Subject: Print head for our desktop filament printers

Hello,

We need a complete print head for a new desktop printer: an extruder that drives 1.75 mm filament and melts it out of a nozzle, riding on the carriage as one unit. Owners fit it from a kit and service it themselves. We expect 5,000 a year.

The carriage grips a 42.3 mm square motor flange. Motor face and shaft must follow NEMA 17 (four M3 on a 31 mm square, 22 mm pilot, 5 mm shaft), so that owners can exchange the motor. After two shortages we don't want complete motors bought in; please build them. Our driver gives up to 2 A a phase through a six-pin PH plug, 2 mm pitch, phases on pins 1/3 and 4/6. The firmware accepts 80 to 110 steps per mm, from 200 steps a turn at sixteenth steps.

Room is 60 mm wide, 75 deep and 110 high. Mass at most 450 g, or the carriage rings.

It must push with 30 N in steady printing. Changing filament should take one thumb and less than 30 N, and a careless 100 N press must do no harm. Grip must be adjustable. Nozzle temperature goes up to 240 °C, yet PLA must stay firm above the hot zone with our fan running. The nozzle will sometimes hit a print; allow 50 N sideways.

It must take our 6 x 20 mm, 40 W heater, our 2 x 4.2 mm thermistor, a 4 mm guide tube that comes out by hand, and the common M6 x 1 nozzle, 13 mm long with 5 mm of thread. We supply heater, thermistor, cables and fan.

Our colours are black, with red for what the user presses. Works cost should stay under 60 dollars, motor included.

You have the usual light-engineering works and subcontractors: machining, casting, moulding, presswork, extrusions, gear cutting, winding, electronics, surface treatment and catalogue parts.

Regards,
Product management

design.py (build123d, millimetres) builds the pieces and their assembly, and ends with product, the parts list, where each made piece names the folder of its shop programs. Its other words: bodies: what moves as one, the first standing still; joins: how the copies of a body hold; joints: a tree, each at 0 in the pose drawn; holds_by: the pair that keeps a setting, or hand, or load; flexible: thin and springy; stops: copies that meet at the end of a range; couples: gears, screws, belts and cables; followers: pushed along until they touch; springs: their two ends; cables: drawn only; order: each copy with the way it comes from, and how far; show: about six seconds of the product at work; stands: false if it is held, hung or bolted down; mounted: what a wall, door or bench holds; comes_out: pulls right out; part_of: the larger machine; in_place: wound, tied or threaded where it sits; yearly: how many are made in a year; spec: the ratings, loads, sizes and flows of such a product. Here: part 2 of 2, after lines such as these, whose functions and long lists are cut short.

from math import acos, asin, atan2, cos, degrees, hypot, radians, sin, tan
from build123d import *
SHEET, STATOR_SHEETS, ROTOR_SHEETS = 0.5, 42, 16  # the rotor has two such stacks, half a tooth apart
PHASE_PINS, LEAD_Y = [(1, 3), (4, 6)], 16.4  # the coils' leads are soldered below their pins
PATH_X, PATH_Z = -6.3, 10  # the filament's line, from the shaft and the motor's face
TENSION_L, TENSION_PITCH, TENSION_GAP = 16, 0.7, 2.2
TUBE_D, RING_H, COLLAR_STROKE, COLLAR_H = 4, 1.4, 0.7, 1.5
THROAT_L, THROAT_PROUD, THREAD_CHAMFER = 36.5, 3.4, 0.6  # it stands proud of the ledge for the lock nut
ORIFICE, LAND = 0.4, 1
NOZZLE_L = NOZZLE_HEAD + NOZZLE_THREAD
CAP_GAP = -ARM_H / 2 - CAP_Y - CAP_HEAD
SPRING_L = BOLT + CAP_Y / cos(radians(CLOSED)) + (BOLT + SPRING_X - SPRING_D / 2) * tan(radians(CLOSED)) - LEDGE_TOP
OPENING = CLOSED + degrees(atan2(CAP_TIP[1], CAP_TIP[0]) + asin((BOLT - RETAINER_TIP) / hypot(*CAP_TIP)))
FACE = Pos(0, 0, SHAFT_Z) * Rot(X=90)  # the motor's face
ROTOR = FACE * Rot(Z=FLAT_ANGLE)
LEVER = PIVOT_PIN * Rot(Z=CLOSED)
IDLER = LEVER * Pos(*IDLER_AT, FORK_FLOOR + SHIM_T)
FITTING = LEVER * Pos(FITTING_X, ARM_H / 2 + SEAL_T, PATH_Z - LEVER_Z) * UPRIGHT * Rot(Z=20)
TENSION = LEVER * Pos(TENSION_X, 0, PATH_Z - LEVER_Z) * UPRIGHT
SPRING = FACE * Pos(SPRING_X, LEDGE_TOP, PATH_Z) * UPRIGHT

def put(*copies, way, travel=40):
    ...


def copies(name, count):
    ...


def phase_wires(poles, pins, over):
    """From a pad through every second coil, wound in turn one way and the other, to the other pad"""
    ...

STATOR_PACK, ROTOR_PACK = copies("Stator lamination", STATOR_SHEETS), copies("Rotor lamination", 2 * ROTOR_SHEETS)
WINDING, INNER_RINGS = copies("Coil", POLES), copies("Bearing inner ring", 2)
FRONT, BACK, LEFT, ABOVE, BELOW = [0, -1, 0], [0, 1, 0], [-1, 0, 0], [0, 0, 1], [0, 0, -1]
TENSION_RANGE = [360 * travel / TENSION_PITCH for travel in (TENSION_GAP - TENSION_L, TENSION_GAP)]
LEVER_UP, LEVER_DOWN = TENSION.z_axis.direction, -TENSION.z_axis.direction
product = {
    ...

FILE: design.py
    "joints": [
        {"name": "feed", "type": "hinge", "on": "frame", "moves": "rotor", "at": FACE.position, "axis": FRONT},
        {"name": "release", "type": "hinge", "on": "frame", "moves": "lever", "at": LEVER.position, "axis": BACK, "range": [0, OPENING]},
        {"name": "idle", "type": "hinge", "on": "lever", "moves": "idler", "at": IDLER.position, "axis": FRONT},
        {"name": "tension", "type": "screw", "on": "lever", "moves": "tensioner", "at": TENSION.position, "axis": LEVER_DOWN,
         "pitch": TENSION_PITCH, "range": TENSION_RANGE, "comes_out": True, "holds_by": ["Tension screw-1", "Lever-1"]},
        {"name": "preload", "type": "slide", "on": "lever", "moves": "cap", "at": TENSION.position, "axis": LEVER_DOWN,
         "range": [-CAP_GAP, TENSION_GAP]},
        {"name": "tube release", "type": "slide", "on": "lever", "moves": "collar", "at": FITTING.position, "axis": LEVER_DOWN,
         "range": [0, COLLAR_STROKE]},
    ],
    "stops": [{"joint": "release", "at": 0, "between": ["Idler outer ring-1", "Drive gear-1"]},
              {"joint": "release", "at": OPENING, "between": ["Spring cap screw-1", "Retainer screw-1"]},
              {"joint": "preload", "at": -CAP_GAP, "between": ["Spring cap screw-1", "Lever-1"]},
              {"joint": "tension", "at": TENSION_RANGE[1], "between": ["Tension screw-1", "Lever-1"]}],
    # In use the filament lies between gear and idler, holds the lever 2 degrees open and turns the idler
    "couples": [{"follows": "idle", "drive": "feed", "friction": True, "between": ["Idler outer ring-1", "Drive gear-1"]}],
    "followers": [{"joint": "preload", "between": ["Spring cap screw-1", "Tension screw-1"], "toward": -1}],
    "springs": [{"copy": "Spring-1", "from": ["frame", SPRING.position], "to": ["cap", (SPRING * Pos(Z=SPRING_L)).position]}],
    "cables": phase_wires([1, -1, -3, -5], PHASE_PINS[0], 0.5) + phase_wires([2, 0, -2, -4], PHASE_PINS[1], 1.2),
    "order": [
        put("Base-1", way=ABOVE),
        put("Throat-1", way=BELOW),
        put("Lock nut-1", way=ABOVE),
        put("Heat sink-1", way=BELOW),
        put("Liner-1", way=BELOW),
        put("Heater block-1", way=BELOW),
        put("Nozzle-1", way=BELOW),
        put("Heater screw-1", way=BACK),
        put("Washer-2", way=LEFT),
        put("Sensor screw-1", way=LEFT),
        {"group": "stator", "steps": [
            *[put(name, way=FRONT, travel=5) for name in STATOR_PACK],
            put("Insulator-1", way=FRONT),
            put("Insulator-2", way=BACK),
            {"put": WINDING, "in_place": "wound"}]},
        {"group": "rotor", "steps": [
            put("Motor shaft-1", way=ABOVE),
            *[put(name, way=FRONT, travel=55) for name in [*ROTOR_PACK[:ROTOR_SHEETS], "Rotor magnet-1", *ROTOR_PACK[ROTOR_SHEETS:]]],
            put("Bearing inner ring-1", "Bearing outer ring-1", way=FRONT),
            put("Bearing inner ring-2", "Bearing outer ring-2", way=BACK)]},
        {"group": "terminal", "steps": [put("Motor board-1", way=FRONT), put("Motor socket-1", "Motor pins-1", way=FRONT)]},
        {"group": "drive", "steps": [
            put("Motor rear cap-1", way=ABOVE),
            put("@terminal", way=FRONT),
            put("Wave washer-1", way=FRONT),
            put("@stator", way=FRONT),  # the four leads are soldered to the board before it is lowered
            put("@rotor", way=FRONT, travel=45),
            put("Motor front cap-1", way=FRONT),
            put(*copies("Case screw", 4), way=BACK),
            put("Drive gear-1", way=FRONT),
            put("Set screw-1", way=ROTOR.x_axis.direction)]},
        put("@drive", way=BACK),
        put("Base screw-1", "Ledge screw-1", "Ledge screw-2", way=FRONT),
        {"group": "wheel", "steps": [  # a dab of grease holds the shims on the bearing
            put("Idler shim-1", way=FRONT),
            put("Idler outer ring-1", "Idler inner ring-1", way=FRONT),
            put("Idler shim-2", way=FRONT)]},
        {"group": "arm", "steps": [
            put("Lever-1", way=ABOVE),
            put("@wheel", way=LEVER_DOWN),
            put("Idler screw-1", way=FRONT),
            put("Fitting seal-1", "Fitting body-1", "Fitting ring-1", "Fitting collar-1", way=LEVER_UP),
            put("Pivot sleeve-1", way=FRONT),
            put("Pivot screw-1", way=FRONT),
            put("Washer-1", way=BACK)]},
        put("@arm", way=FRONT),
        {"group": "strut", "steps": [put("Spring-1", way=ABOVE), put("Spring cap screw-1", way=ABOVE)]},
        put("@strut", way=FRONT),  # the spring is squeezed between ledge and lever
        put("Retainer screw-1", way=BELOW),
        put("Tension screw-1", way=LEVER_UP),
    ],
    "show": [{"move": {"release": OPENING}, "seconds": 0.8}, {"move": {"release": 0}, "seconds": 0.6},
             {"move": {"tension": 720}, "seconds": 1}, {"move": {"feed": 540}, "seconds": 2.4, "steady": True},
             {"move": {"feed": 480}, "seconds": 0.3}, {"move": {"feed": 720}, "seconds": 1, "steady": True}],
    "stands": False,
    "mounted": ["Motor front cap-1"],  # the printer's carriage holds the motor by its flange
    "part_of": "3D printer",  # which brings heater, thermistor, thermal cut-out, fan and cables
    "spec": {
        "grams": 380,
        "mates": [["Base-1", "NEMA 17"]],
        "hot": {"Heater block-1": 245},
        "loads": [{"joint": "release", "newtons": 100}, {"joint": "feed", "newton_metres": 0.42},
                  {"on": "Nozzle-1", "newtons": 76, "way": BELOW}, {"on": "Nozzle-1", "newtons": 50, "way": LEFT}],
        "flows": [{"of": "molten plastic", "bar": 320, "bore": ORIFICE,
                   "in": [PATH_X, -PATH_Z, NOZZLE_L + THROAT_L - 1], "out": [PATH_X, -PATH_Z, LAND / 2]}],
    },
}
